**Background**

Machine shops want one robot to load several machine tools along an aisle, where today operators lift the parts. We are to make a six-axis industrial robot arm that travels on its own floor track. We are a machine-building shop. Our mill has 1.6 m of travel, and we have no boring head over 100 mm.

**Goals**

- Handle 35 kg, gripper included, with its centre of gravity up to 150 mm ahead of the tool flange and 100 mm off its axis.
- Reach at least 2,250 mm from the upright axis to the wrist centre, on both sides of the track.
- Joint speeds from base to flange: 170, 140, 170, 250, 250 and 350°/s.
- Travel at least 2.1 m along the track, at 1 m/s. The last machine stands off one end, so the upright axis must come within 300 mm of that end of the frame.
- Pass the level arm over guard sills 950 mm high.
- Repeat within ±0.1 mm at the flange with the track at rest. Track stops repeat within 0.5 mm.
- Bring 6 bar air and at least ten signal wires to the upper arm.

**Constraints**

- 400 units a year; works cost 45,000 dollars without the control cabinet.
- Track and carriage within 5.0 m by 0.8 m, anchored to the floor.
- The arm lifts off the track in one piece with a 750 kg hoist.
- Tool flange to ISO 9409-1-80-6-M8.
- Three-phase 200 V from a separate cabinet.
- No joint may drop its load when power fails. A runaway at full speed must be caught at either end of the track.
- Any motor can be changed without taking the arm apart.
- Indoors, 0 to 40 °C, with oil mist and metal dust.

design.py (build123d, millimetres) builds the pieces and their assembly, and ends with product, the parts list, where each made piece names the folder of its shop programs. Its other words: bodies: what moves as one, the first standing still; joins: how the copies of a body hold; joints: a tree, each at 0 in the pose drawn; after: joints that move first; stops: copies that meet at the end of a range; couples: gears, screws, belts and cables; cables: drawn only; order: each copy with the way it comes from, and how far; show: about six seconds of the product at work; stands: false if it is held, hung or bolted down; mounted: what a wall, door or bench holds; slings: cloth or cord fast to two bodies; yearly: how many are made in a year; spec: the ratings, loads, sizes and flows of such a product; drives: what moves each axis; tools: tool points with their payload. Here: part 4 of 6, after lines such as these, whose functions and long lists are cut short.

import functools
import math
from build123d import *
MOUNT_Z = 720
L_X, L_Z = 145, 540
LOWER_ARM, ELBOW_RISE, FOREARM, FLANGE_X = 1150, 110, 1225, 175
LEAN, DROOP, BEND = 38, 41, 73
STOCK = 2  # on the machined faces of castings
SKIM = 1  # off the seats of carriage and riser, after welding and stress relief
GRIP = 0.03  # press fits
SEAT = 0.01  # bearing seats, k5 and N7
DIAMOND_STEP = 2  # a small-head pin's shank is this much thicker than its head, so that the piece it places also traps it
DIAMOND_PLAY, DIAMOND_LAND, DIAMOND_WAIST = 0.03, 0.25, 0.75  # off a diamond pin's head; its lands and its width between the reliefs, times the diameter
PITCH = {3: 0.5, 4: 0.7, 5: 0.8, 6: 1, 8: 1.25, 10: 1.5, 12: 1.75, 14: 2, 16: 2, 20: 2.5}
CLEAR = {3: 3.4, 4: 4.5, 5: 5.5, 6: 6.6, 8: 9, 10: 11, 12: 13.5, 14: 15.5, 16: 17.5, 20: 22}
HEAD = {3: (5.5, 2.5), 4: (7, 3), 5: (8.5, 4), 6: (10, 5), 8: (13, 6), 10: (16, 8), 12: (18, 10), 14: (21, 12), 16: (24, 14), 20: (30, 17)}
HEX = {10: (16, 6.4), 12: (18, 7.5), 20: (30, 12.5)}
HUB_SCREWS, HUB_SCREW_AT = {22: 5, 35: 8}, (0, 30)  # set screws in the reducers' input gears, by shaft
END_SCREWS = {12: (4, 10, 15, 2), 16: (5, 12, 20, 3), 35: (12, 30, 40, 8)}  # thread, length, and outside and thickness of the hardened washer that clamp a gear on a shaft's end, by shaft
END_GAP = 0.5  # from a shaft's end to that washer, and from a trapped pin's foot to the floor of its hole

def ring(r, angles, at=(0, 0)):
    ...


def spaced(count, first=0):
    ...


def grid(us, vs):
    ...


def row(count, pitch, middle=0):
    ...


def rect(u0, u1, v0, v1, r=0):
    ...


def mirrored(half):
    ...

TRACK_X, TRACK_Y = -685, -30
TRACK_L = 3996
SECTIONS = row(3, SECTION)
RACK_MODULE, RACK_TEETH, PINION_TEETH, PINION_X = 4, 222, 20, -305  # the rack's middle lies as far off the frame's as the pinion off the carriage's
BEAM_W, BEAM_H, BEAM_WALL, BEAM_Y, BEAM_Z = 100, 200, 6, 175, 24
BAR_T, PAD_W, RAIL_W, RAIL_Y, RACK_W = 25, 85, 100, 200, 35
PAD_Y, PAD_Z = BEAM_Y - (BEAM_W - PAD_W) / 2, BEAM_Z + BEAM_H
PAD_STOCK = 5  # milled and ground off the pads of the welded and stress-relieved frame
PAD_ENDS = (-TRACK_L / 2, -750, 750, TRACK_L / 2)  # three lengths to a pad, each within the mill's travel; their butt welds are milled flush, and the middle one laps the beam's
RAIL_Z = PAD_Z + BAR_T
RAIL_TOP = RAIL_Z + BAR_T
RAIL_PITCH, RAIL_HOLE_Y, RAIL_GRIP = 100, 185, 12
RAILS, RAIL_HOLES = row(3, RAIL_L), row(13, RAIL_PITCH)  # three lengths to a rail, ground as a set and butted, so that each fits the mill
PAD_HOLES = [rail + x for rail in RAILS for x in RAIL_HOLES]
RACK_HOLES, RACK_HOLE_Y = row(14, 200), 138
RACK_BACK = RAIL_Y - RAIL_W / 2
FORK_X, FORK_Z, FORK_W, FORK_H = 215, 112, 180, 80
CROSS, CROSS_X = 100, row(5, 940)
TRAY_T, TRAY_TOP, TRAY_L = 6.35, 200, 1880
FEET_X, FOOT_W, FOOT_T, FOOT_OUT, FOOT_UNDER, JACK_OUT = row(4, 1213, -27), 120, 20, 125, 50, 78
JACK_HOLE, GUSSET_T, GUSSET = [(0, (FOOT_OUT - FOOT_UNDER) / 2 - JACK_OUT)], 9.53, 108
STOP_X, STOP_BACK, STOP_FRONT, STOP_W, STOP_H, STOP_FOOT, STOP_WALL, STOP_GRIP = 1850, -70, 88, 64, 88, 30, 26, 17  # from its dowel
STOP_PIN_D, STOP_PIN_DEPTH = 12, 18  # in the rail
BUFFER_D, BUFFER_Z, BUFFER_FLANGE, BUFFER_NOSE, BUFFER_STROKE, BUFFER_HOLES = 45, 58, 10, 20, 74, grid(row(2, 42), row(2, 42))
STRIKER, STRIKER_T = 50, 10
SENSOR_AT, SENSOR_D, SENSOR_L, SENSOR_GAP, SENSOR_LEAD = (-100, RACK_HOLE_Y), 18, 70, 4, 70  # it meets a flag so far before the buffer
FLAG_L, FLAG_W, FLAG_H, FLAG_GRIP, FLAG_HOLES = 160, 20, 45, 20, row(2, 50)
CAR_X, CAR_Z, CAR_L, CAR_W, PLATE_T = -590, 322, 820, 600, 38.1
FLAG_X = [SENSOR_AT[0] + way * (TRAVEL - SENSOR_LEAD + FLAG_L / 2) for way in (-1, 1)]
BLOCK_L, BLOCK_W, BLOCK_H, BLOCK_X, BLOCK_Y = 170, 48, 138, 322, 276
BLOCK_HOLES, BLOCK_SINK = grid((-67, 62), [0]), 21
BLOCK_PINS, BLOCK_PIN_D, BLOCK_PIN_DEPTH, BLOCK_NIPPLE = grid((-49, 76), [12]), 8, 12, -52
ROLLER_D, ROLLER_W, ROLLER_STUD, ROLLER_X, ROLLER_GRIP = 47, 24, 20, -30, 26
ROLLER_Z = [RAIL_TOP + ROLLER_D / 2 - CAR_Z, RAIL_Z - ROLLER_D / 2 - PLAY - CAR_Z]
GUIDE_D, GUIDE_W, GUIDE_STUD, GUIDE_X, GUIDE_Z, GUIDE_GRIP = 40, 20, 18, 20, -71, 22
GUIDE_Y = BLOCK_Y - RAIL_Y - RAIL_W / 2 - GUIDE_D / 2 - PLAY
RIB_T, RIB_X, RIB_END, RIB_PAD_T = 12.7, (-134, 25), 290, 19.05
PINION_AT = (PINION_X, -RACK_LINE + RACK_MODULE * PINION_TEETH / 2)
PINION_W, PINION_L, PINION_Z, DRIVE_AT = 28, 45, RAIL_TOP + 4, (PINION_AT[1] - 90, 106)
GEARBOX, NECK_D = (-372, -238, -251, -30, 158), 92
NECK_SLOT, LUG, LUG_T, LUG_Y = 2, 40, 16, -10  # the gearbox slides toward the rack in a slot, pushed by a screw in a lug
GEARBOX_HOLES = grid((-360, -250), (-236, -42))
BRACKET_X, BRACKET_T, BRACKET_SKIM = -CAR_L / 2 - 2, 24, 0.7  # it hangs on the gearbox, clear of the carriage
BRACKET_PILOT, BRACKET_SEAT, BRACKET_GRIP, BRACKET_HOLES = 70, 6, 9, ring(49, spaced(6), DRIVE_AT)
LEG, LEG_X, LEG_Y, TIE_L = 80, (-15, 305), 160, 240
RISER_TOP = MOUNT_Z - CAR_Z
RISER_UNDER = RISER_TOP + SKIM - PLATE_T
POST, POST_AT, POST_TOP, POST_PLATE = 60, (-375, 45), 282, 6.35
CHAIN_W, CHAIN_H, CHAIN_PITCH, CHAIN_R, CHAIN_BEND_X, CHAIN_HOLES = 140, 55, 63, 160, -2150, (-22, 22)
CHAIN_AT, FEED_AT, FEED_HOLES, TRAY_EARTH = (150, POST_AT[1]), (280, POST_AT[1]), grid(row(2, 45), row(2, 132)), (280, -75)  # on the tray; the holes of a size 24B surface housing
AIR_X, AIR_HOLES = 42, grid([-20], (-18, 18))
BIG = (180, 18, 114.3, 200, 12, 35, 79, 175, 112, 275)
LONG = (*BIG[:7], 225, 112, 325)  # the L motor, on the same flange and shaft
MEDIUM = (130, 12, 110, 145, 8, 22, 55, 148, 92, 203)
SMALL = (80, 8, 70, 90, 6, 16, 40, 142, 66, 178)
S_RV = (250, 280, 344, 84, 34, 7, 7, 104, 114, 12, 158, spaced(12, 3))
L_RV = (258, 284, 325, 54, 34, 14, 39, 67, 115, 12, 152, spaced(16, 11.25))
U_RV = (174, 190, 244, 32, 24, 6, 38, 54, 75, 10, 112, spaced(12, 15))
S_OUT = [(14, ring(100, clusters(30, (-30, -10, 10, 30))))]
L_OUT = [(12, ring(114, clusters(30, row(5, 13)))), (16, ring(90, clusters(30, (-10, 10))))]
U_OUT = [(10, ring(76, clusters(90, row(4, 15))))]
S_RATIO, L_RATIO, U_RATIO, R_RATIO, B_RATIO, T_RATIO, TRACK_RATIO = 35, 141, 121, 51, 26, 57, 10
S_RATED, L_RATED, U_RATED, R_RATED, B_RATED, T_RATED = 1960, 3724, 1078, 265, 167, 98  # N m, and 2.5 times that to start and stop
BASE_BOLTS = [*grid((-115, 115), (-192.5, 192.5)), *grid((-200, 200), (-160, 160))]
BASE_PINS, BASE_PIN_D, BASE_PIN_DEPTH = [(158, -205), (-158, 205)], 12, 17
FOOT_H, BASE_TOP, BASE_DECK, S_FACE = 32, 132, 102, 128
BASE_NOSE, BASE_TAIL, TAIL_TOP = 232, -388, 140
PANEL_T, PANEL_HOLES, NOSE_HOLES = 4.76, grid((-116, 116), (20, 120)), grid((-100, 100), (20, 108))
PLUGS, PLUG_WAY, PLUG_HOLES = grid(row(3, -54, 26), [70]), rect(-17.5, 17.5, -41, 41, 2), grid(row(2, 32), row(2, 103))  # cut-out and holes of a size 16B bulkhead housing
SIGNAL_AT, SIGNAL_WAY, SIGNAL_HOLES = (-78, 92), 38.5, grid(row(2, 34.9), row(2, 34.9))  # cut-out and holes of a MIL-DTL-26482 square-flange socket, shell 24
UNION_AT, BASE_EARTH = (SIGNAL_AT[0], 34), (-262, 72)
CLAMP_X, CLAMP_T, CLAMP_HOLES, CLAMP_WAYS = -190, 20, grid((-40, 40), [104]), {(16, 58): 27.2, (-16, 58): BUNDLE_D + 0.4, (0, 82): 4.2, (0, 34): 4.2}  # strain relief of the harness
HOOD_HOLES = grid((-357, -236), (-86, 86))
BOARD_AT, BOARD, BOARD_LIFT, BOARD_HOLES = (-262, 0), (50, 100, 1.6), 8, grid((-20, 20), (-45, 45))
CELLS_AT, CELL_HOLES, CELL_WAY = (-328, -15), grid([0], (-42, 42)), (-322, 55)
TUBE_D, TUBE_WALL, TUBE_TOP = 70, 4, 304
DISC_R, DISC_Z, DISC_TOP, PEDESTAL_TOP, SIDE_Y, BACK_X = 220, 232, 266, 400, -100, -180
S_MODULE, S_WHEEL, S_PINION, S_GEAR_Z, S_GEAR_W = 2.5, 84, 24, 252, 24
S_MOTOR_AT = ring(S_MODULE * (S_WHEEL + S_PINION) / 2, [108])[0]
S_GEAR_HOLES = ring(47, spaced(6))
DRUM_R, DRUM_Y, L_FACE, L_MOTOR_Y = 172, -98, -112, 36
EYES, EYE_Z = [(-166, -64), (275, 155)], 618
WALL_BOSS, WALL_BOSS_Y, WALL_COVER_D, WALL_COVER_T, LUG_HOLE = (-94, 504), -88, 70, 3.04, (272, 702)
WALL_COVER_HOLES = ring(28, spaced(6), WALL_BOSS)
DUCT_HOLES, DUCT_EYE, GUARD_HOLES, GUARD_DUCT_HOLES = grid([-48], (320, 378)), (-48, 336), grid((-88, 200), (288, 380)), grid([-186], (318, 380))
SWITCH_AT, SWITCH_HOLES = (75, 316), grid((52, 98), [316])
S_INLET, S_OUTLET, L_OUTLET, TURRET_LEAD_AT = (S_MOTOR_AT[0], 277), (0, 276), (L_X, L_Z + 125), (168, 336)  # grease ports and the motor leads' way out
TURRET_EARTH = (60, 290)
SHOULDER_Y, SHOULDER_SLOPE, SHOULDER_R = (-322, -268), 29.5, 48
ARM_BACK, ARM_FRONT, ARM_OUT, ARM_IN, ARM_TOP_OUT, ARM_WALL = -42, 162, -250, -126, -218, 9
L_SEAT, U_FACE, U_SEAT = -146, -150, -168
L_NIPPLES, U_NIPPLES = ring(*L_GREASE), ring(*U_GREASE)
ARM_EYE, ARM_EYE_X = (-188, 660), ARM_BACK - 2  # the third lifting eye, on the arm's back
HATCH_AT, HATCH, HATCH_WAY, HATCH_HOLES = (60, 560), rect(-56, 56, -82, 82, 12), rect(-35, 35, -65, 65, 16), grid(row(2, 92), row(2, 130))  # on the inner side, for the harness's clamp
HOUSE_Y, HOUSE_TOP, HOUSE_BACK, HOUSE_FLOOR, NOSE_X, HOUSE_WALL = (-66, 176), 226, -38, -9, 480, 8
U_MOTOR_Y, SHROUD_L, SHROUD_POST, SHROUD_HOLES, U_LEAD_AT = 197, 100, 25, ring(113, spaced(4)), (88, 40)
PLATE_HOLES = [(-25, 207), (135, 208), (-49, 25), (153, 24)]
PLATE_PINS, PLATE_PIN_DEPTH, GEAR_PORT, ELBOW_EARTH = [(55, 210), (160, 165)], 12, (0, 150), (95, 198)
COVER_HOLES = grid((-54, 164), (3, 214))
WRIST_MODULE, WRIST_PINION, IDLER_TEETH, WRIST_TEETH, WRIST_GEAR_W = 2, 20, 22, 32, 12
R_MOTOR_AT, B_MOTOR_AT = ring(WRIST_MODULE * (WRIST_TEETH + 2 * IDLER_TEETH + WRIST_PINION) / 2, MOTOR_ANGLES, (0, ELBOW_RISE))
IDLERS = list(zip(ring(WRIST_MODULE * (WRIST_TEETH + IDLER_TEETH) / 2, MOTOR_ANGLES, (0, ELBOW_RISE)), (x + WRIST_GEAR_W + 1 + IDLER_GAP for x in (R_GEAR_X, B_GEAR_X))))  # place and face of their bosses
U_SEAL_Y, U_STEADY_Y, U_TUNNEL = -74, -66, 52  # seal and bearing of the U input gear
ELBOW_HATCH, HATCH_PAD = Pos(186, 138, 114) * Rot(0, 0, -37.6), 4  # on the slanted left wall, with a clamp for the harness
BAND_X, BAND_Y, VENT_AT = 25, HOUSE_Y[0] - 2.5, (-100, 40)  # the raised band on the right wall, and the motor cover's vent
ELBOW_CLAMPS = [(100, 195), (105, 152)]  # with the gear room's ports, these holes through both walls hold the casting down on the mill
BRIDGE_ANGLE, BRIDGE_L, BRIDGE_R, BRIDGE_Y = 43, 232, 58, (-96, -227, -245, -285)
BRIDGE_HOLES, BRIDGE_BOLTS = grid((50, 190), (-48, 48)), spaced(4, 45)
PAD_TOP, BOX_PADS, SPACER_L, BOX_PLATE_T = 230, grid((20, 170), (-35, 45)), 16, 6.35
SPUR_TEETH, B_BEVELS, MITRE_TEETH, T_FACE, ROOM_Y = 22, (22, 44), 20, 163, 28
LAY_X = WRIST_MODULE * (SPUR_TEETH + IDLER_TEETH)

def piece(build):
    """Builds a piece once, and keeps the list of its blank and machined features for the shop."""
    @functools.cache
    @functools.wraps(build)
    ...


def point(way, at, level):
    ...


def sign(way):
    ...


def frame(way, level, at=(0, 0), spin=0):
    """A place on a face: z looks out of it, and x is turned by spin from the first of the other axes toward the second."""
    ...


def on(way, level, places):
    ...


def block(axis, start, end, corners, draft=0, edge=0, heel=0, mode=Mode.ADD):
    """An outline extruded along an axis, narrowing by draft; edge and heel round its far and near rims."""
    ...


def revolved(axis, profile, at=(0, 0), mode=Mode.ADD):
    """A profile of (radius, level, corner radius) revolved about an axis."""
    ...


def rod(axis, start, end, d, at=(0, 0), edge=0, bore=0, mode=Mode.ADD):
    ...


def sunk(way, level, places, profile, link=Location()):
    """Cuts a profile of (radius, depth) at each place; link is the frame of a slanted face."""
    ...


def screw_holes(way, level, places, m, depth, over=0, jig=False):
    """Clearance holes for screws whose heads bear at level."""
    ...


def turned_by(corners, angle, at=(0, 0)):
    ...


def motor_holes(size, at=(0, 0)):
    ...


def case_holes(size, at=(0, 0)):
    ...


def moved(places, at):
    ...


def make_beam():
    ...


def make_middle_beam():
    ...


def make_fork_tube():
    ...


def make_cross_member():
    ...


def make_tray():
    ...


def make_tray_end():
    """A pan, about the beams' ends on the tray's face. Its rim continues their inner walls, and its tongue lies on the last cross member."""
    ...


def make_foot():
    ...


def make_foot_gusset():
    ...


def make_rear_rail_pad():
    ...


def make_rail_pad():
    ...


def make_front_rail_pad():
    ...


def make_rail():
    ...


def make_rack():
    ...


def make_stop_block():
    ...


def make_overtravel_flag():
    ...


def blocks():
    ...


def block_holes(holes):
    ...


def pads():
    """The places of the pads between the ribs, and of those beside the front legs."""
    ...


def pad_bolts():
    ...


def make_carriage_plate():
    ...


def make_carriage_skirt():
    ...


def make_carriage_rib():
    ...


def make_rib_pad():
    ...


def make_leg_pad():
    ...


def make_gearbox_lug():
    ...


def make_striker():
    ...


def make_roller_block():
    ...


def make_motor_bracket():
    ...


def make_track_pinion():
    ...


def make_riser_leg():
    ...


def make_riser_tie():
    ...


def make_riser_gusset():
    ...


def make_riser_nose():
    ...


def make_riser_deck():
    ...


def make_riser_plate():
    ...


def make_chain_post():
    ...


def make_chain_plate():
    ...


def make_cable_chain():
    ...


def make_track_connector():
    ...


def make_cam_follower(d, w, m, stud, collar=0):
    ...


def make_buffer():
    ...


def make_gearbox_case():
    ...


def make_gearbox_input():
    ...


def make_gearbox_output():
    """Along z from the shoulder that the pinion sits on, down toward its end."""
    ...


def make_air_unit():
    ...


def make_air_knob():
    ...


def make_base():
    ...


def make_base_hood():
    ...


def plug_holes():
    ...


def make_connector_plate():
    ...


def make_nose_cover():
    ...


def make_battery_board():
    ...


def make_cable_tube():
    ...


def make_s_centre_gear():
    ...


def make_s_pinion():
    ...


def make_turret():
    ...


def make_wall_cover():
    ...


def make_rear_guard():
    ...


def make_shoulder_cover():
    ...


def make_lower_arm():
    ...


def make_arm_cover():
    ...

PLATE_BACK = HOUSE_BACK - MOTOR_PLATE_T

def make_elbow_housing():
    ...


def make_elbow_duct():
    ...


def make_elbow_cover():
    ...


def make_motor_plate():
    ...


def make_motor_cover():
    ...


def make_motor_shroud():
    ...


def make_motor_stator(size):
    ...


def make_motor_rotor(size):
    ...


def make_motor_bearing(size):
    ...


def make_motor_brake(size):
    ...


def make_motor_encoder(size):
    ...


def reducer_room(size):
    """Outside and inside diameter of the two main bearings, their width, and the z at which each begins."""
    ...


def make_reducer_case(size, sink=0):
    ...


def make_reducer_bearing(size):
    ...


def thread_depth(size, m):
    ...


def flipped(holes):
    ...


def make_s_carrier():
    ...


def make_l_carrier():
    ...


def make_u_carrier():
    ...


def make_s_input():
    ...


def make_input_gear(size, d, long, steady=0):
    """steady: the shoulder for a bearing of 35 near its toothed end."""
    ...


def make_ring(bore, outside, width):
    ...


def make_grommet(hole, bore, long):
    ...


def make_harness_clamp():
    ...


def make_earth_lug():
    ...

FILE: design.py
@piece
def make_air_union():
    with BuildPart() as part:
        rod("Z", -18, 22, 14, edge=1)
        block("Z", 0, 5, ring(17 / math.sqrt(3), spaced(6)))
        rod("Z", -19, 23, 6, mode=Mode.SUBTRACT)
    return part.part


@piece
def make_sensor():
    with BuildPart() as part:
        rod("Z", 0, SENSOR_L, SENSOR_D, edge=1)
    return part.part


@piece
def make_screw(m, long):
    d, socket = HEAD[m]
    with BuildPart() as part:
        revolved("Z", [(0, -long), (m / 2 - 0.4, -long), (m / 2, 0.4 - long), (m / 2, 0), (d / 2, 0), (d / 2, 0.9 * m), (d / 2 - 0.1 * m, m), (0, m)])
        block("Z", 0.45 * m, m + 1, ring(socket / math.sqrt(3), spaced(6)), mode=Mode.SUBTRACT)
    return part.part


@piece
def make_button_screw(m, long):
    with BuildPart() as part:
        revolved("Z", [(0, -long), (m / 2 - 0.6, -long), (m / 2, 0.6 - long), (m / 2, 0), (0.875 * m, 0), (0.875 * m, 0.15 * m), (0.45 * m, 0.55 * m), (0, 0.55 * m)])
        block("Z", 0.2 * m, m, ring(m / 2.6, spaced(6)), mode=Mode.SUBTRACT)
    return part.part


@piece
def make_set_screw(m, long, point=None):
    """point: its outline as (radius, height over the tip), if it isn't flat."""
    with BuildPart() as part:
        revolved("Z", [(0, -long), *[(r, z - long) for r, z in point or ((m / 2 - 0.6, 0), (m / 2, 0.6))], (m / 2, 0), (0, 0)])
        block("Z", -0.4 * m, 1, ring(m / 2 / math.sqrt(3), spaced(6)), mode=Mode.SUBTRACT)
    return part.part


@piece
def make_hex_screw(m, long):
    flats, high = HEX[m]
    with BuildPart() as part:
        rod("Z", -long, 0, m)
        block("Z", 0, high, ring(flats / math.sqrt(3), spaced(6)))
    return part.part


@piece
def make_nut(m, flats, high):
    with BuildPart() as part:
        block("Z", 0, high, ring(flats / math.sqrt(3), spaced(6)))
        rod("Z", 0, high, m, mode=Mode.SUBTRACT)
    return part.part


@piece
def make_eye_bolt():
    with BuildPart() as part:
        revolved("Z", [(0, -26), (8, -26), (8, 0), (17.5, 0), (17.5, 5), (10, 11), (0, 11)])
        with Locations(Pos(0, 0, 31) * Rot(90, 0, 0)):
            Torus(24.5, 7)
    return part.part


@piece
def make_grease_nipple(m):
    with BuildPart() as part:
        revolved("Z", [(0, -7), (m / 2, -7), (m / 2, 0), (2.2, 4), (2.2, 8), (3.3, 9, 1), (3.3, 12, 2), (0, 12)])
        block("Z", 0, 4, ring((m + 1) / math.sqrt(3), spaced(6)))
    return part.part


@piece
def make_sealing_cap():
    with BuildPart() as part:
        rod("Z", -7, 0, 52 + GRIP)
        rod("Z", -8, -2, 46, mode=Mode.SUBTRACT)
    return part.part


@piece
def make_dowel(d, long):
    with BuildPart() as part:
        revolved("Z", [(0, 0), (0.4 * d, 0), (d / 2, d / 10), (d / 2, long - d / 10), (0.4 * d, long), (0, long)])
    return part.part


@piece
def make_diamond_pin(d, long, shank_d, shank):
    """A round shank that is pressed in, and a head that is relieved along x, so that it bears only on two lands across that line."""
    r, land, waist = (d - DIAMOND_PLAY) / 2, DIAMOND_LAND * d / 2, DIAMOND_WAIST * d / 2
    across, foot = math.sqrt(r * r - land * land), (shank_d + SEAT) / 2
    with BuildPart() as part:
        revolved("Z", [(0, 0), (0.4 * shank_d, 0), (foot, shank_d / 10), (foot, shank), (r, shank), (r, long - d / 10), (0.4 * d, long), (0, long)])
        for side in (0, 180):
            block("Z", shank, long + 1, turned_by(mirrored([(waist, 0), (land, -across), (land, -d), (d, -d)]), side), mode=Mode.SUBTRACT)
    return part.part


@piece
def make_panel_socket():
    with BuildPart() as part:
        block("Z", 0, 4, rect(-21.5, 21.5, -56.5, 56.5, 5))
        block("Z", 0, 28, rect(-21.5, 21.5, -46.5, 46.5, 5), edge=1)
        block("Z", 0, -18, rect(-17, 17, -39, 39, 2))
        block("Z", 28, 12, rect(-18, 18, -42, 42, 3), mode=Mode.SUBTRACT)
        for y in row(4, 15):  # one contact for each module
            rod("Z", 11, 24, 8, (0, y))
        block("X", 21, 25, rect(-40, 40, 12, 40, 4))  # the latch
        sunk("+Z", 4, PLUG_HOLES, [(CLEAR[4] / 2, -1), (CLEAR[4] / 2, 5)])
    return part.part


@piece
def make_signal_socket():
    with BuildPart() as part:
        block("Z", 0, 3, rect(-22.2, 22.2, -22.2, 22.2, 4))
        rod("Z", -18, 18, 38.1, edge=1)
        rod("Z", 8, 19, 33, mode=Mode.SUBTRACT)
        for at in [(0, 0), *ring(11, spaced(8))]:
            rod("Z", 7, 14, 2, at)
        sunk("+Z", 3, SIGNAL_HOLES, [(CLEAR[3] / 2, -1), (CLEAR[3] / 2, 4)])
    return part.part


@piece
def make_battery_pack():
    with BuildPart() as part:
        block("Z", 0, 3, rect(-14, 14, -48, 48, 4))
        block("Y", -34, 34, rect(-18, 18, 2, 38, 8), edge=2, heel=2)
        sunk("+Z", 3, CELL_HOLES, [(CLEAR[4] / 2, -1), (CLEAR[4] / 2, 4)])
    return part.part


@piece
def make_position_switch():
    with BuildPart() as part:
        block("Z", 0, 26, rect(-32, 32, -18, 22, 3), edge=2)
        block("Z", 4, 22, rect(12, 30, 21, 46, 3))
        block("Z", 3, 24, rect(31, 54, -34, 4, 3), edge=2)
        for at in grid([44], (-25, -6)):
            rod("Z", 23, 28, 8, at, 1)
        rod("Z", 5, 25, 18, (21, 45), 2)
        screw_holes("+Z", 26, grid((-23, 23), [0]), 5, 26)
    return part.part


# Where everything stands
TRACK = Pos(TRACK_X, TRACK_Y, 0)
CAR = Pos(CAR_X, TRACK_Y, CAR_Z)
BASE = Pos(0, 0, MOUNT_Z)
LOWER = BASE * Pos(L_X, 0, L_Z) * Rot(0, -LEAN, 0)
ELBOW = LOWER * Pos(0, 0, LOWER_ARM) * Rot(0, LEAN + DROOP, 0)
BRIDGE = ELBOW * Rot(0, -BRIDGE_ANGLE, 0)
BOX_FLOOR = ELBOW * Pos(0, 0, PAD_TOP + SPACER_L + BOX_PLATE_T)
FORE = ELBOW * Pos(0, 0, ELBOW_RISE)
WRIST = FORE * Pos(FOREARM, 0, 0)
HAND = WRIST * Rot(0, BEND, 0)
FLIP, SIDES = Rot(180, 0, 0), (Rot(0, 0, 0), Rot(0, 0, 180))

LIGHT, DARK, BLUE_GREY, STEEL, BLACK = "#cfd1cb paint", "#8d949a paint", "#7d868d paint", "steel", "#202124 paint"
S235, GEAR_STEEL, TOUGH_STEEL, A356 = "mild steel S235", "case-hardening steel 16MnCr5", "alloy steel 42CrMo4", "aluminium A356"
PIECES, AT, BODIES, SHAPES = {}, {}, {"frame": []}, {}


def enter(name, body, places, entry, shape):
    PIECES[name], AT[name], SHAPES[name] = entry, list(places), shape
    for copy, on_body in zip(every(name), [body] * len(AT[name]) if isinstance(body, str) else body):
        BODIES.setdefault(on_body, []).append(copy)


def every(*names):
    return [f"{name}-{k + 1}" for name in names for k in range(len(AT[name]))]


def made(name, make, body, places, material, finish, **more):
    enter(name, body, places, {"folder": make.__name__[5:], "material": material, "finish": finish, **more}, make)


def bought(name, shape, body, places, label, finish=STEEL, **more):
    enter(name, body, places, {"bought": label, "finish": finish, **more}, shape)


def screws(name, m, long, body, places, finish="blackened steel"):
    bought(name, lambda: make_screw(m, long), body, places, f"ISO4762 M{m}x{long}", finish)


def hex_screws(name, m, long, body, places, finish="blackened steel"):
    bought(name, lambda: make_hex_screw(m, long), body, places, f"ISO4017 M{m}x{long}", finish)


def end_screws(name, d, grams, fitted):
    """fitted: body, and the face of the gear that the washer bears on."""
    (m, long, outside, t), (bodies, places) = END_SCREWS[d], zip(*fitted)
    bought(f"{name} washer", lambda: make_ring(CLEAR[m], outside, t), bodies, places, f"hardened shaft end washer {CLEAR[m]:g} x {outside} x {t:g}, 350 HV", "blackened steel", grams=grams)
    screws(f"{name} screw", m, long, bodies, [at * Pos(0, 0, t) for at in places])


def dowels(name, d, long, body, places):
    bought(name, lambda: make_dowel(d, long), body, places, f"ISO2338 {d}x{long}")


def diamond_pins(name, d, long, shank_d, shank, body, fitted, grams):
    """fitted: the link, the face and the level of the pin's foot, its place, and the place of the round dowel or pilot that its reliefs point to."""
    places = [link * frame(way, level, at, math.degrees(math.atan2(other[1] - at[1], other[0] - at[0]))) for link, way, level, at, other in fitted]
    bought(name, lambda: make_diamond_pin(d, long, shank_d, shank), body, places, f"hardened diamond locating pin {d} x {long}, shank {shank_d} m6, head e7", grams=grams)


def within(link, places):
    return [link * at for at in places]


def female(way, level, places, m, depth):
    return [{"male": False, "d": m, "pitch": PITCH[m], "from": list(point(way, at, level)), "to": list(point(way, at, level - sign(way) * depth))} for at in places]


def end_thread(way, level, d):
    return female(way, level, [(0, 0)], *END_SCREWS[d][:2]) if d in END_SCREWS else []


def male(m, long, pitch=None, start=0):
    return [{"male": True, "d": m, "pitch": pitch or PITCH[m], "from": [0, 0, -start], "to": [0, 0, -long]}]


def grommets(name, hole, bore, long, body, places):
    bought(name, lambda: make_grommet(hole, bore, long), body, places, f"split strain-relief grommet for a hole of {hole:g}, bore {bore:g}", "black rubber", material="rubber NBR")


def way_of(at, local=(0, 0, 1)):
    return (at * Pos(*local)).position - at.position


def meshed(first, teeth, second, mates, contact):
    """The second gear turned so that a gap meets the first one's tooth at the contact, and its turns for one of the first."""
    angles = [math.degrees(math.atan2(q.Y, q.X)) for q in ((at.inverse() * Pos(contact)).position for at in (first, second))]
    sense = math.copysign(1, way_of(first).cross(contact - first.position).dot(way_of(second).cross(contact - second.position)))
    return second * Rot(0, 0, angles[1] + sense * (0.5 - angles[0] * teeth / 360) * 360 / mates), sense * teeth / mates


def spur_mesh(first, teeth, second, mates):
    return meshed(first, teeth, second, mates, first.position + (second.position - first.position) * teeth / (teeth + mates))


def bevel_mesh(first, teeth, second, mates):
    return meshed(first, teeth, second, mates, first.position + way_of(first) * mates + way_of(second) * teeth)


# Frame
made("Beam", make_beam, "frame", [TRACK * side * Pos(x, -BEAM_Y, BEAM_Z + BEAM_H / 2) for side in SIDES for x in SECTIONS[::2]], S235, BLUE_GREY)
made("Middle beam", make_middle_beam, "frame", [TRACK * Pos(0, y, BEAM_Z + BEAM_H / 2) for y in (-BEAM_Y, BEAM_Y)], S235, BLUE_GREY)
made("Fork tube", make_fork_tube, "frame", [TRACK * Pos(FORK_X, 0, FORK_Z)], S235, BLUE_GREY)
made("Cross member", make_cross_member, "frame", [TRACK * Pos(x, 0, TRAY_TOP - TRAY_T - CROSS / 2) for x in CROSS_X], S235, BLUE_GREY)
made("Tray", make_tray, "frame", [TRACK * Pos(x, 0, TRAY_TOP) for x in CROSS_X[1::2]], S235, DARK)
made("Tray end", make_tray_end, "frame", [TRACK * Pos(-TRACK_L / 2, 0, TRAY_TOP)], S235, DARK)
FEET = [TRACK * Pos(x, 0, 0) * side * Pos(0, -BEAM_Y - BEAM_W / 2, BEAM_Z) for side in SIDES for x in FEET_X]
made("Foot", make_foot, "frame", [at * Pos(0, (FOOT_UNDER - FOOT_OUT) / 2, -FOOT_T / 2) for at in FEET], S235, BLUE_GREY, threads=female("+Z", FOOT_T / 2, JACK_HOLE, 20, FOOT_T))
made("Foot gusset", make_foot_gusset, "frame", [at * Pos(x, 0, 0) for at in FEET for x in row(2, FOOT_W - 24)], S235, BLUE_GREY)
hex_screws("Levelling screw", 20, 100, "frame", [at * Pos(0, -JACK_OUT, 100 - BEAM_Z) for at in FEET])
bought("Levelling nut", lambda: make_nut(20, 30, 18), "frame", [at * Pos(0, -JACK_OUT, 0) for at in FEET], "ISO4032 M20", "blackened steel")
for name, make, start, end in zip(("Rear rail pad", "Rail pad", "Front rail pad"), (make_rear_rail_pad, make_rail_pad, make_front_rail_pad), PAD_ENDS, PAD_ENDS[1:]):
    made(name, make, "frame", [TRACK * side * Pos((start + end) / 2, -PAD_Y, PAD_Z + (BAR_T + PAD_STOCK) / 2) for side in SIDES], S235, BLUE_GREY)
# The rails have no dowels: their screws float 0.75 each way. The near rail is set to a straight edge, the far one parallel to it, and both are then clamped
made("Rail", make_rail, "frame", [TRACK * side * Pos(x, -RAIL_Y, RAIL_Z + BAR_T / 2) for side in SIDES for x in RAILS], "steel C45", STEEL)
made("Rack", make_rack, "frame", [TRACK * Pos(PINION_X, RACK_W / 2 - RACK_BACK, RAIL_Z + BAR_T / 2)], "steel C45", STEEL)
STOPS = [TRACK * Pos(x, RAIL_HOLE_Y, RAIL_TOP) * side for x, side in zip((-STOP_X, STOP_X), SIDES)]
RAIL_SCREWS = [(x, y) for x, y in grid(PAD_HOLES, (-RAIL_HOLE_Y, RAIL_HOLE_Y)) if y < 0 or abs(x) < STOP_X - STOP_FRONT]
screws("Rail screw", 12, 35, "frame", within(TRACK, on("+Z", RAIL_Z + RAIL_GRIP, RAIL_SCREWS)))
screws("Rack screw", 8, 40, "frame", [TRACK * Pos(PINION_X + x, -RACK_HOLE_Y, RAIL_TOP) for x in RACK_HOLES])
made("Stop block", make_stop_block, "frame", STOPS, "ductile iron", BLACK)
screws("Stop screw", 12, 65, "frame", [at * Pos(x, 0, STOP_GRIP) for at in STOPS for x in row(2, RAIL_PITCH)])
dowels("Stop dowel", STOP_PIN_D, 45, "frame", [at * Pos(0, 0, -STOP_PIN_DEPTH) for at in STOPS])
# Each buffer takes a runaway at the motor's top speed, 1610 J with rotor and gearbox, with about 27 kN
bought("Buffer", make_buffer, "frame", [at * frame("+X", STOP_FRONT, (0, BUFFER_Z)) for at in STOPS], f"hydraulic safety shock absorber M45, stroke {BUFFER_STROKE}, 2040 J, with square flange", "blackened steel", grams=1900)
screws("Buffer screw", 8, 25, "frame", [at * hole for at in AT["Buffer"] for hole in on("+Z", BUFFER_FLANGE, BUFFER_HOLES)])
made("Overtravel flag", make_overtravel_flag, "frame", [TRACK * Pos(x, RACK_HOLE_Y, RAIL_Z + FLAG_H / 2) for x in FLAG_X], S235, "blackened steel")
screws("Flag screw", 8, 35, "frame", [at * Pos(x, 0, FLAG_GRIP - FLAG_H / 2) for at in AT["Overtravel flag"] for x in FLAG_HOLES])
bought("Cable chain", make_cable_chain, "frame", [Pos(0, TRACK_Y + POST_AT[1], 0)], "cable chain 140 x 55, pitch 63, R 160, with end brackets", "#2b2d31 plastic", material="PA6-GF30", grams=5500)
CHAIN_ENDS = [AT["Tray"][0] * Pos(*CHAIN_AT, 5), CAR * Pos(*POST_AT, POST_TOP + POST_PLATE + 5)]
screws("Chain screw", 6, 12, ["frame"] * 2 + ["carriage"] * 2, [end * Pos(0, y, 0) for end in CHAIN_ENDS for y in CHAIN_HOLES])
FEED = AT["Tray"][0] * Pos(*FEED_AT)
bought("Track connector", make_track_connector, "frame", [FEED], "keyed surface-mount modular connector, size 24B, six modules: three of one 100 A contact, brake and sensor, encoder, air; earth on its frame", "aluminium", grams=560)
screws("Connector screw", 5, 10, "frame", within(FEED, on("+Z", 4, FEED_HOLES)), "zinc steel")

# Carriage
made("Carriage plate", make_carriage_plate, "carriage", [CAR], S235, DARK)
made("Carriage skirt", make_carriage_skirt, "carriage", [CAR * side * Pos(0, RIB_T - CAR_W / 2, 0) for side in SIDES], S235, DARK)
made("Carriage rib", make_carriage_rib, "carriage", [CAR * Pos(x, 0, PLATE_T) for x in RIB_X], S235, DARK)
made("Rib pad", make_rib_pad, "carriage", within(CAR, on("+Z", PLATE_T, pads()[0])), S235, DARK)
made("Leg pad", make_leg_pad, "carriage", within(CAR, on("+Z", PLATE_T + RIB_PAD_T / 2, pads()[1])), S235, DARK)
hex_screws("Pad bolt", 12, 40, "carriage", within(CAR, on("+Z", PLATE_T + RIB_PAD_T, pad_bolts())), "zinc steel")
made("Gearbox lug", make_gearbox_lug, "carriage", [CAR * Pos(PINION_X, LUG_Y, PLATE_T + LUG / 2)], S235, DARK)
made("Striker", make_striker, "carriage", [CAR * Pos(x, RAIL_HOLE_Y, RAIL_TOP + BUFFER_Z - CAR_Z - 4) for x in row(2, CAR_L + STRIKER_T)], S235, DARK)
made("Riser leg", make_riser_leg, "carriage", [CAR * Pos(x, y, (RISER_UNDER + PLATE_T) / 2) for x in LEG_X for y in (-LEG_Y, LEG_Y)], S235, DARK)
TIE_Z = RISER_UNDER - LEG / 2
made("Riser tie", make_riser_tie, "carriage", [*[CAR * Pos(sum(LEG_X) / 2, y, TIE_Z) for y in (-LEG_Y, LEG_Y)], *[CAR * Pos(x, 0, TIE_Z) * Rot(0, 0, a) for x, a in zip(LEG_X, (90, -90))]], S235, DARK)
made("Riser gusset", make_riser_gusset, "carriage", [CAR * Pos(LEG_X[1] + LEG / 2, y, RISER_UNDER) for y in row(2, 2 * LEG_Y + LEG - 20 - RIB_T)], S235, DARK)
made("Riser nose", make_riser_nose, "carriage", [CAR * Pos(LEG_X[1] + LEG / 2 + 495, 0, RISER_UNDER)], S235, DARK)
made("Riser deck", make_riser_deck, "carriage", [CAR * Pos(0, 0, RISER_UNDER)], S235, DARK)
made("Riser plate", make_riser_plate, "carriage", [CAR * Pos(0, 0, RISER_TOP)], S235, DARK)
made("Chain post", make_chain_post, "carriage", [CAR * Pos(*POST_AT, (POST_TOP + PLATE_T) / 2)], S235, DARK)
made("Chain plate", make_chain_plate, "carriage", [CAR * Pos(*POST_AT, POST_TOP)], S235, DARK)
BLOCKS = within(CAR, blocks())
made("Roller block", make_roller_block, "carriage", [at * Pos(0, 0, SKIM - BLOCK_H / 2) for at in BLOCKS], "steel C45", "blackened steel")
screws("Block screw", 16, 140, "carriage", within(CAR, on("-Z", SKIM - BLOCK_H + BLOCK_SINK, block_holes(BLOCK_HOLES))))

dowels("Block dowel", BLOCK_PIN_D, 40, "carriage", within(CAR, on("+Z", SKIM - BLOCK_PIN_DEPTH, block_holes(BLOCK_PINS))))
bought("Block nipple", lambda: make_grease_nipple(6), "carriage", [at * frame("-Y", -BLOCK_W / 2, (BLOCK_NIPPLE, sum(ROLLER_Z) / 2)) for at in BLOCKS], "grease nipple DIN 71412 M6", "zinc steel", grams=4, threads=male(6, 7))
# The lower and the guide rollers are turned on their eccentrics until they bear, and locked by their nuts
for name, collar, z, label in (("Track roller", 0, ROLLER_Z[0], "cam follower NUKR47"), ("Eccentric roller", 18, ROLLER_Z[1], "eccentric cam follower NUKRE47")):
    bought(name, lambda collar=collar: make_cam_follower(ROLLER_D, ROLLER_W, ROLLER_STUD, 41, collar), "carriage", [at * frame("+Y", BLOCK_W / 2, (ROLLER_X, z)) for at in BLOCKS],
           f"{label}, M20x1.5, C 28.5 kN", grams=400, threads=male(ROLLER_STUD, 41, 1.5, 20))
bought("Roller nut", lambda: make_nut(ROLLER_STUD, 30, 10), "carriage", [at * Pos(0, 0, -ROLLER_GRIP) * FLIP for at in AT["Track roller"] + AT["Eccentric roller"]], "ISO4035 M20x1.5")
bought("Guide roller", lambda: make_cam_follower(GUIDE_D, GUIDE_W, GUIDE_STUD, 37, 16), "carriage", [at * frame("+Z", GUIDE_Z, (GUIDE_X, GUIDE_Y)) for at in BLOCKS],
       "eccentric cam follower NUKRE40, M18x1.5, C0 22 kN", grams=260, threads=male(GUIDE_STUD, 37, 1.5, 18))
bought("Guide nut", lambda: make_nut(GUIDE_STUD, 27, 9), "carriage", [at * Pos(0, 0, -GUIDE_GRIP) * FLIP for at in AT["Guide roller"]], "thin nut M18x1.5", grams=22, threads=[{**male(GUIDE_STUD, -9, 1.5)[0], "male": False}])
SENSOR = CAR * Pos(*SENSOR_AT, RAIL_Z + FLAG_H + SENSOR_GAP - CAR_Z)
bought("Overtravel sensor", make_sensor, "carriage", [SENSOR], "inductive safety switch M18x1 x 70, range 8, two monitored outputs, 24 V", "chrome", grams=70, threads=male(SENSOR_D, 0, 1, 1 - SENSOR_L))
bought("Sensor nut", lambda: make_nut(SENSOR_D, 24, 4), "carriage", [CAR * Pos(*SENSOR_AT, PLATE_T)], "sensor lock nut M18x1", "chrome", grams=7, threads=[{**male(SENSOR_D, -4, 1)[0], "male": False}])
made("Motor bracket", make_motor_bracket, "carriage", [CAR * Pos(BRACKET_X, 0, 0)], S235, LIGHT)
screws("Bracket screw", 8, 25, "carriage", within(CAR, on("-X", BRACKET_X - BRACKET_GRIP, BRACKET_HOLES)))
AIR = CAR * Pos(AIR_X, -LEG_Y - LEG / 2, TIE_Z)
bought("Air unit", make_air_unit, "carriage", [AIR], "air shut-off valve and filter-regulator with gauge, G1/2", "#e4e4e0 paint", grams=1100)
bought("Air knob", make_air_knob, "carriage", [AIR * Pos(x, -32, 74) for x in (-34, 34)], "air shut-off valve and filter-regulator with gauge, G1/2", "#2f8fd8 plastic", grams=30)
screws("Air screw", 6, 10, "carriage", within(CAR * Pos(sum(LEG_X) / 2, 0, TIE_Z), on("-Y", -LEG_Y - LEG / 2 - 3, AIR_HOLES)))

# Gear trains. Each place has its z along the shaft and its x through the key.
TRACK_MOTOR = CAR * frame("+X", BRACKET_X - BRACKET_T, DRIVE_AT, 90)
S_MOTOR = BASE * frame("-Z", PEDESTAL_TOP, S_MOTOR_AT, 90)
L_MOTOR = BASE * frame("-Y", L_MOTOR_Y, (L_X, L_Z), 270)
U_MOTOR = ELBOW * frame("-Y", U_MOTOR_Y)
R_MOTOR, B_MOTOR, T_MOTOR = (ELBOW * frame("+X", PLATE_BACK, at, spin) for at, spin in ((R_MOTOR_AT, 0), (B_MOTOR_AT, 0), ((0, ELBOW_RISE), 90)))
RACK_RADIUS = RACK_MODULE * PINION_TEETH / 2
TRACK_PINION = CAR * frame("-Z", PINION_Z - CAR_Z, PINION_AT, math.degrees((math.pi * RACK_MODULE / 2 - CAR_X + TRACK_X) / RACK_RADIUS) - 90)
S_GEAR = BASE * Pos(0, 0, S_GEAR_Z)
S_SHAFT, S_STAGE = spur_mesh(S_GEAR, S_WHEEL, BASE * Pos(*S_MOTOR_AT, S_GEAR_Z), S_PINION)
R_LINE = B_LINE = T_LINE = FORE * frame("+X", 0, spin=90)
(R_IDLER, R_STAGE), (B_IDLER, B_STAGE) = (spur_mesh(R_LINE, WRIST_TEETH, ELBOW * frame("-X", 0, at), IDLER_TEETH) for at, _ in IDLERS)
R_ROTOR, R_FIRST = spur_mesh(R_IDLER, IDLER_TEETH, R_MOTOR, WRIST_PINION)
B_ROTOR, B_FIRST = spur_mesh(B_IDLER, IDLER_TEETH, B_MOTOR, WRIST_PINION)
B_PINION = T_PINION = B_LINE * Pos(0, 0, FOREARM) * FLIP
B_INPUT, B_TURN = bevel_mesh(B_PINION, B_BEVELS[0], WRIST * frame("-Y", 0), B_BEVELS[1])
CROSS_SHAFT, CROSS_TURN = bevel_mesh(T_PINION, MITRE_TEETH, WRIST * frame("+Y", 0), MITRE_TEETH)
T_IDLER, IDLER_TURN = spur_mesh(CROSS_SHAFT, SPUR_TEETH, HAND * frame("-Y", 0, (LAY_X / 2, 0)), IDLER_TEETH)
LAY_SHAFT, LAY_TURN = spur_mesh(T_IDLER, IDLER_TEETH, HAND * frame("+Y", 0, (LAY_X, 0)), SPUR_TEETH)
T_INPUT, T_TURN = bevel_mesh(LAY_SHAFT, MITRE_TEETH, HAND * frame("+X", LAY_X), MITRE_TEETH)


def motors(name, size, label, grams, long, fitted):
    """fitted: body, place of the flange, body of the bearing, body of the rotor, place of the rotor."""
    bodies, places, races, rotors, turns = zip(*fitted)
    bought(f"{name} stator", lambda: make_motor_stator(size), bodies, places, label, BLACK, grams=round(grams * 0.568))
    bought(f"{name} rotor", lambda: make_motor_rotor(size), rotors, turns, label, grams=round(grams * 0.22), threads=end_thread("+Z", size[6], size[5]))
    bought(f"{name} bearing", lambda: make_motor_bearing(size), races, places, label, grams=round(grams * 0.012))
    bought(f"{name} brake", lambda: make_motor_brake(size), bodies, places, label, grams=round(grams * 0.15))
    bought(f"{name} encoder", lambda: make_motor_encoder(size), bodies, places, label, BLACK, grams=round(grams * 0.05))
    screws(f"{name} screw", size[4], long, [b for b in bodies for _ in range(4)], [at * hole for at in places for hole in on("-Z", -size[1], motor_holes(size))])


motors("Big motor", BIG, "AC servomotor 200 V 4.4 kW 28.4 N m, to 3500 rpm, oil seal, absolute encoder, 24 V brake of 43 N m", 26000, 35,
       [("carriage", TRACK_MOTOR, "carriage", "track rotor", TRACK_MOTOR), ("turret", S_MOTOR, "turret", "S rotor", S_SHAFT * Pos(0, 0, PEDESTAL_TOP - S_GEAR_Z) * FLIP)])
motors("L motor", LONG, "AC servomotor 200 V 5.5 kW 35 N m, to 3500 rpm, oil seal, absolute encoder, 24 V brake of 43 N m", 32000, 35, [("turret", L_MOTOR, "turret", "L rotor", L_MOTOR)])
motors("U motor", MEDIUM, "AC servomotor 200 V 1.8 kW 11.5 N m, to 3500 rpm, oil seal, absolute encoder, 24 V brake of 24 N m", 11500, 25, [("elbow", U_MOTOR, "elbow", "U rotor", U_MOTOR)])
motors("Wrist motor", SMALL, "AC servomotor 200 V 750 W 2.39 N m, to 5000 rpm, oil seal, absolute encoder, 24 V brake of 3.2 N m", 4200, 16,
       [("elbow", R_MOTOR, "elbow", "R rotor", R_ROTOR), ("elbow", B_MOTOR, "B rotor race", "B rotor", B_ROTOR), ("elbow", T_MOTOR, "elbow", "T shaft", T_MOTOR)])


def reducer(axis, size, label, grams, case, carrier_at, make_carrier, holes, long, finish=LIGHT, sink=0, heads="blackened steel"):
    """case and carrier_at: body and place of the output face."""
    bought(f"{axis} reducer case", lambda: make_reducer_case(size, sink), case[0], [case[1]], label, finish, grams=round(grams * 0.34))
    bought(f"{axis} main bearing", lambda: make_reducer_bearing(size), case[0], [case[1] * Pos(0, 0, z) for z in reducer_room(size)[3]], label, grams=round(grams * 0.05))
    bought(f"{axis} reducer carrier", make_carrier, carrier_at[0], [carrier_at[1]], label, finish, grams=round(grams * 0.56), threads=[t for m, places in holes for t in female("+Z", 0, places, m, thread_depth(size, m))])
    screws(f"{axis} case screw", size[9], long, case[0], within(case[1], on("+Z", -size[6] - sink, case_holes(size))), heads)
    return label


def input_gear(axis, size, d, long, at, label, grams, steady=0):
    m, r = HUB_SCREWS[size[5]], size[5] / 2
    bought(f"{axis} input gear", lambda: make_input_gear(size, d, long, steady), f"{axis} rotor", [at], label, grams=grams, threads=female("+Y", d / 2, [HUB_SCREW_AT], m, d / 2 - r))
    bought(f"{axis} gear screw", lambda: make_set_screw(m, m), f"{axis} rotor", [at * frame("+Y", r + m, HUB_SCREW_AT)], f"ISO4026 M{m}x{m}", "blackened steel")


GEARBOX_NAME = f"right-angle servo gearbox {TRACK_RATIO}:1, centres 90, with motor flange and extended output bearing"
bought("Gearbox case", make_gearbox_case, "carriage", [CAR], GEARBOX_NAME, "aluminium", grams=14500, threads=female("-X", BRACKET_X, BRACKET_HOLES, 8, 18))
bought("Gearbox input", make_gearbox_input, "track rotor", [TRACK_MOTOR], GEARBOX_NAME, grams=2200)
bought("Gearbox output", make_gearbox_output, "track pinion", [TRACK_PINION], GEARBOX_NAME, grams=3500, threads=end_thread("+Z", PINION_L - END_GAP, BIG[5]))
screws("Gearbox screw", 10, 130, "carriage", within(CAR, on("+Z", GEARBOX[4] - 11, GEARBOX_HOLES)))
# With its four screws slack, the gearbox is pushed along its slot until the tightest place of the travel has 0.1 of backlash; 0.24 is drawn, and the screws' float gives 0.36 more or less
hex_screws("Mesh screw", 10, 40, "carriage", [CAR * frame("+Y", GEARBOX[3] + 40, (PINION_X, PLATE_T + LUG / 2))])
bought("Mesh nut", lambda: make_nut(10, HEX[10][0], 8.4), "carriage", [AT["Gearbox lug"][0] * frame("+Y", LUG_T / 2)], "ISO4032 M10", "blackened steel")
made("Track pinion", make_track_pinion, "track pinion", [TRACK_PINION], GEAR_STEEL, STEEL)

# Base and S axis
made("Base", make_base, "carriage", [BASE], "cast iron", DARK)
dowels("Base dowel", BASE_PIN_D, 32, "carriage", within(BASE, on("+Z", 1 - BASE_PIN_DEPTH, BASE_PINS)))
bought("Base washer", lambda: make_ring(21, 37, 3), "carriage", within(BASE, on("+Z", FOOT_H, BASE_BOLTS)), "ISO7089 M20", "zinc steel")
screws("Base screw", 20, 65, "carriage", within(BASE, on("+Z", FOOT_H + 3, BASE_BOLTS)))
made("Base hood", make_base_hood, "carriage", [BASE], A356, DARK)
screws("Hood screw", 6, 40, "carriage", within(BASE, on("+Z", TAIL_TOP + 30, HOOD_HOLES)))
PANEL, NOSE = BASE * Pos(BASE_TAIL - STOCK, 0, 0), BASE * Pos(BASE_NOSE + STOCK, 0, 0)
made("Connector plate", make_connector_plate, "carriage", [PANEL], "steel DC01", "#b9a86a paint")
made("Nose cover", make_nose_cover, "carriage", [NOSE], "steel DC01", DARK)
screws("Panel screw", 6, 12, "carriage", [*within(PANEL, on("-X", -PANEL_T, PANEL_HOLES)), *within(NOSE, on("+X", PANEL_T, NOSE_HOLES))], "zinc steel")
bought("Panel socket", make_panel_socket, "carriage", within(PANEL, on("-X", -PANEL_T, PLUGS)), "keyed modular panel connector with latch, size 16B, four modules of 100 A, 40 A or 16 A contacts; earth on its frame", "aluminium", grams=340)
bought("Signal socket", make_signal_socket, "carriage", [PANEL * frame("-X", -PANEL_T, SIGNAL_AT)], "round bayonet panel socket MIL-DTL-26482, insert 24-61: 61 contacts of 7.5 A", "aluminium", grams=70)
screws("Signal screw", 3, 8, "carriage", within(PANEL, on("-X", -PANEL_T - 3, moved(SIGNAL_HOLES, SIGNAL_AT))), "zinc steel")
screws("Socket screw", 4, 8, "carriage", within(PANEL, on("-X", -PANEL_T - 4, plug_holes())), "zinc steel")
bought("Air union", make_air_union, "carriage", [PANEL * frame("-X", -PANEL_T, UNION_AT)], "bulkhead air union M14x1, hose to 8 mm push-in tube", "brass", grams=45, threads=male(14, 18, 1))
bought("Harness clamp", make_harness_clamp, "carriage", [BASE], "split cable clamp frame with strain-relief inserts", "black plastic", material="PA6", grams=140)
screws("Clamp screw", 5, 30, "carriage", within(BASE, on("-X", CLAMP_X - CLAMP_T, CLAMP_HOLES)), "zinc steel")
EARTHED = {"frame": AT["Tray"][0] * frame("+Z", 0, TRAY_EARTH, 90), "carriage": BASE * frame("+Z", TAIL_TOP, BASE_EARTH, 180), "turret": BASE * frame("-X", BACK_X, TURRET_EARTH, 180), "elbow": ELBOW * frame("-X", PLATE_BACK, ELBOW_EARTH)}
bought("Earth lug", make_earth_lug, list(EARTHED), EARTHED.values(), "serrated ring terminal M6", "zinc steel", grams=3)
screws("Earth screw", 6, 8, list(EARTHED), [at * Pos(0, 0, 1) for at in AT["Earth lug"]], "zinc steel")
BOARD_FLOOR = BASE * Pos(*BOARD_AT, TAIL_TOP)
made("Battery board", make_battery_board, "carriage", [BOARD_FLOOR * Pos(0, 0, BOARD_LIFT)], "FR4", "green")
bought("Board spacer", lambda: make_ring(3.2, 6, BOARD_LIFT), "carriage", within(BOARD_FLOOR, on("+Z", 0, BOARD_HOLES)), "spacer sleeve 3.2 x 6 x 8", "brass", grams=1)
screws("Board screw", 3, 16, "carriage", within(BOARD_FLOOR, on("+Z", BOARD_LIFT + BOARD[2], BOARD_HOLES)), "zinc steel")
bought("Battery pack", make_battery_pack, "carriage", [BASE * Pos(*CELLS_AT, TAIL_TOP)], "encoder back-up pack, primary lithium 3.6 V 8 Ah, fused, with lead and plug", "black plastic", grams=120)
screws("Battery screw", 4, 10, "carriage", within(AT["Battery pack"][0], on("+Z", 3, CELL_HOLES)), "zinc steel")
made("Cable tube", make_cable_tube, "carriage", [BASE], S235, STEEL)
grommets("Tube grommet", TUBE_D - 2 * TUBE_WALL, 57, 12, "carriage", [BASE * frame("+Z", TUBE_TOP), BASE * frame("-Z", S_FACE - 22)])
S_NAME = reducer("S", S_RV, f"hollow cycloidal reducer {S_RATIO}:1, {S_RATED} N m, with main bearings and output seal", 52000, ("turret", BASE * frame("-Z", S_FACE, spin=2 * S_RV[11][0])), ("carriage", BASE * frame("-Z", S_FACE)), make_s_carrier, flipped(S_OUT), 55, sink=62)
bought("S reducer input", make_s_input, "S gear", [BASE], S_NAME, grams=1600, threads=female("+Z", S_GEAR_Z, S_GEAR_HOLES, 6, 10.8))
screws("S carrier screw", 14, 50, "carriage", within(BASE, on("-Z", BASE_DECK, S_OUT[0][1])))
made("S centre gear", make_s_centre_gear, "S gear", [S_GEAR], TOUGH_STEEL, STEEL)
screws("S gear screw", 6, 25, "S gear", within(S_GEAR, on("+Z", S_GEAR_W - 7, S_GEAR_HOLES)))
made("S pinion", make_s_pinion, "S rotor", [S_SHAFT], TOUGH_STEEL, STEEL)
end_screws("Pinion", BIG[5], 70, [("track pinion", TRACK_PINION * Pos(0, 0, PINION_L)), ("S rotor", AT["Big motor rotor"][1] * Pos(0, 0, BIG[6] + END_GAP))])

# Turret and L axis
made("Turret", make_turret, "turret", [BASE], "ductile iron", LIGHT)
bought("S oil seal", lambda: make_ring(TUBE_D, 85, 10), "turret", [BASE * Pos(0, 0, 286)], "radial shaft seal 70 x 85 x 10 NBR", "black rubber", grams=30)
bought("Lifting eye", make_eye_bolt, ["turret", "turret", "lower arm"], [*[BASE * frame("+Z", EYE_Z, at, spin) for at, spin in zip(EYES, (0, 50))], LOWER * frame("-X", ARM_EYE_X, ARM_EYE, 90)], "eye bolt DIN 580 M16", "#8a8078 paint", grams=290, threads=male(16, 26))
made("Shoulder cover", make_shoulder_cover, "turret", [BASE], A356, LIGHT)
screws("Shoulder screw", 8, 25, "turret", within(BASE, on("-Y", SIDE_Y - 12, DUCT_HOLES)), LIGHT)
made("Rear guard", make_rear_guard, "turret", [BASE], A356, LIGHT)
screws("Guard screw", 6, 30, "turret", within(BASE, on("-X", BACK_X - 18, GUARD_HOLES + GUARD_DUCT_HOLES)))
made("Wall cover", make_wall_cover, "turret", [BASE], "steel DC01", LIGHT)
bought("Wall cover screw", lambda: make_button_screw(4, 8), "turret", within(BASE, on("-Y", WALL_BOSS_Y - WALL_COVER_T, WALL_COVER_HOLES)), "ISO7380 M4x8", LIGHT)
grommets("Turret grommet", 40, 28, 9, "turret", [BASE * frame("+X", -139, TURRET_LEAD_AT)])
grommets("Shoulder grommet", 72, 36, 6, "turret", [BASE * frame("+Y", SHOULDER_Y[1], (L_X, L_Z))])
# The lower arm's lug passes 3 from this switch, which lets the controller check the L encoder's count
bought("Position switch", make_position_switch, "turret", [BASE * frame("-Y", SIDE_Y, SWITCH_AT)], "inductive position switch, range 8, 24 V", LIGHT, grams=180)
screws("Switch screw", 5, 35, "turret", within(BASE, on("-Y", SIDE_Y - 26, SWITCH_HOLES)), LIGHT)
L_NAME = reducer("L", L_RV, f"compact cycloidal reducer {L_RATIO}:1, {L_RATED} N m, with main bearings and output seal", 44000, ("turret", BASE * frame("-Y", L_FACE, (L_X, L_Z))), ("lower arm", LOWER * frame("-Y", L_FACE)), make_l_carrier, L_OUT, 50, STEEL)
input_gear("L", BIG, L_RV[3], 130, L_MOTOR, L_NAME, 1500)
made("Lower arm", make_lower_arm, "lower arm", [LOWER], "ductile iron", LIGHT)
screws("L carrier screw", 12, 55, "lower arm", within(LOWER, on("-Y", L_SEAT, L_OUT[0][1])), LIGHT)
screws("L main screw", 16, 60, "lower arm", within(LOWER, on("-Y", L_SEAT, L_OUT[1][1])), LIGHT)
HATCHES = [LOWER * Pos(HATCH_AT[0], ARM_IN, HATCH_AT[1]), ELBOW * ELBOW_HATCH * Pos(0, HATCH_PAD, 0)]
made("Arm cover", make_arm_cover, ["lower arm", "elbow"], HATCHES, "steel DC01", LIGHT)
screws("Arm cover screw", 6, 12, ["lower arm"] * 4 + ["elbow"] * 4, [at * hole for at in HATCHES for hole in on("+Y", PANEL_T, HATCH_HOLES)], LIGHT)
INLETS = [*within(LOWER, on("-Y", L_SEAT - STOCK, L_NIPPLES) + on("-Y", U_SEAT - STOCK, U_NIPPLES[:1])), BASE * frame("+Y", S_MOTOR_AT[1] + 52, S_INLET), ELBOW * frame("+Y", HOUSE_Y[1], GEAR_PORT)]
bought("Grease nipple", lambda: make_grease_nipple(8), ["lower arm"] * 3 + ["turret", "elbow"], INLETS, "grease nipple DIN 71412 M8", "zinc steel", grams=6, threads=male(8, 7))
OUTLETS = [BASE * frame("-Y", -126, S_OUTLET), BASE * frame("+Y", L_MOTOR_Y - 1, L_OUTLET), LOWER * frame("-Y", U_SEAT - STOCK, U_NIPPLES[1]), ELBOW * frame("-Y", BAND_Y, GEAR_PORT), WRIST * frame("+Z", 56)]
bought("Grease plug", lambda: make_set_screw(8, 8), ["turret", "turret", "lower arm", "elbow", "forearm"], OUTLETS, "screw plug M8 with hexagon socket", LIGHT, grams=2, threads=male(8, 8))

# Elbow
made("Elbow housing", make_elbow_housing, "elbow", [ELBOW], A356, LIGHT)
bought("Wall plug", lambda: make_set_screw(8, 8), "elbow", within(ELBOW, on("-Y", HOUSE_Y[0], ELBOW_CLAMPS) + on("+Y", HOUSE_Y[1], ELBOW_CLAMPS)), "screw plug M8 with hexagon socket", LIGHT, grams=2, threads=male(8, 8))
U_NAME = reducer("U", U_RV, f"cycloidal reducer {U_RATIO}:1, {U_RATED} N m, with main bearings and output seal", 17000, ("elbow", ELBOW * frame("-Y", U_FACE)), ("lower arm", LOWER * frame("-Y", U_FACE, (0, LOWER_ARM))), make_u_carrier, U_OUT, 35, heads=LIGHT)
input_gear("U", MEDIUM, U_RV[3], U_MOTOR_Y + 130, U_MOTOR, U_NAME, 1800, U_MOTOR_Y - U_STEADY_Y - 7)
screws("U carrier screw", 10, 35, "lower arm", within(LOWER, on("-Y", U_SEAT, moved(U_OUT[0][1], (0, LOWER_ARM)))), LIGHT)
made("Motor shroud", make_motor_shroud, "elbow", [ELBOW * Pos(0, U_MOTOR_Y, 0)], A356, LIGHT)

screws("Shroud screw", 6, 35, "elbow", within(ELBOW, on("+Y", U_MOTOR_Y + SHROUD_POST, SHROUD_HOLES)))
made("Elbow duct", make_elbow_duct, "elbow", [BRIDGE], A356, LIGHT)
screws("Duct screw", 8, 25, "elbow", within(BRIDGE, on("-Y", BRIDGE_Y[0] - 12, ring(28, BRIDGE_BOLTS, (BRIDGE_L, 0)))))
made("Elbow cover", make_elbow_cover, "elbow", [BRIDGE], A356, LIGHT)
screws("Elbow cover screw", 6, 25, "elbow", within(BRIDGE, on("-Y", BRIDGE_Y[2] - 16, BRIDGE_HOLES)))
made("Motor plate", make_motor_plate, "elbow", [ELBOW], "aluminium 6061-T6", LIGHT)
dowels("Plate dowel", 8, 20, "elbow", [ELBOW * frame("-X", HOUSE_BACK + PLATE_PIN_DEPTH, PLATE_PINS[0])])
diamond_pins("Plate diamond pin", 8, 20, 8 + DIAMOND_STEP, PLATE_PIN_DEPTH, "elbow", [(ELBOW, "-X", HOUSE_BACK + PLATE_PIN_DEPTH, *PLATE_PINS[::-1])], 9.2)
screws("Motor plate screw", 8, 20, "elbow", within(ELBOW, on("-X", HOUSE_BACK - 7, PLATE_HOLES)))
made("Motor cover", make_motor_cover, "elbow", [ELBOW], A356, LIGHT)
screws("Motor cover screw", 6, 25, "elbow", within(ELBOW, on("-X", PLATE_BACK - 12, COVER_HOLES)))
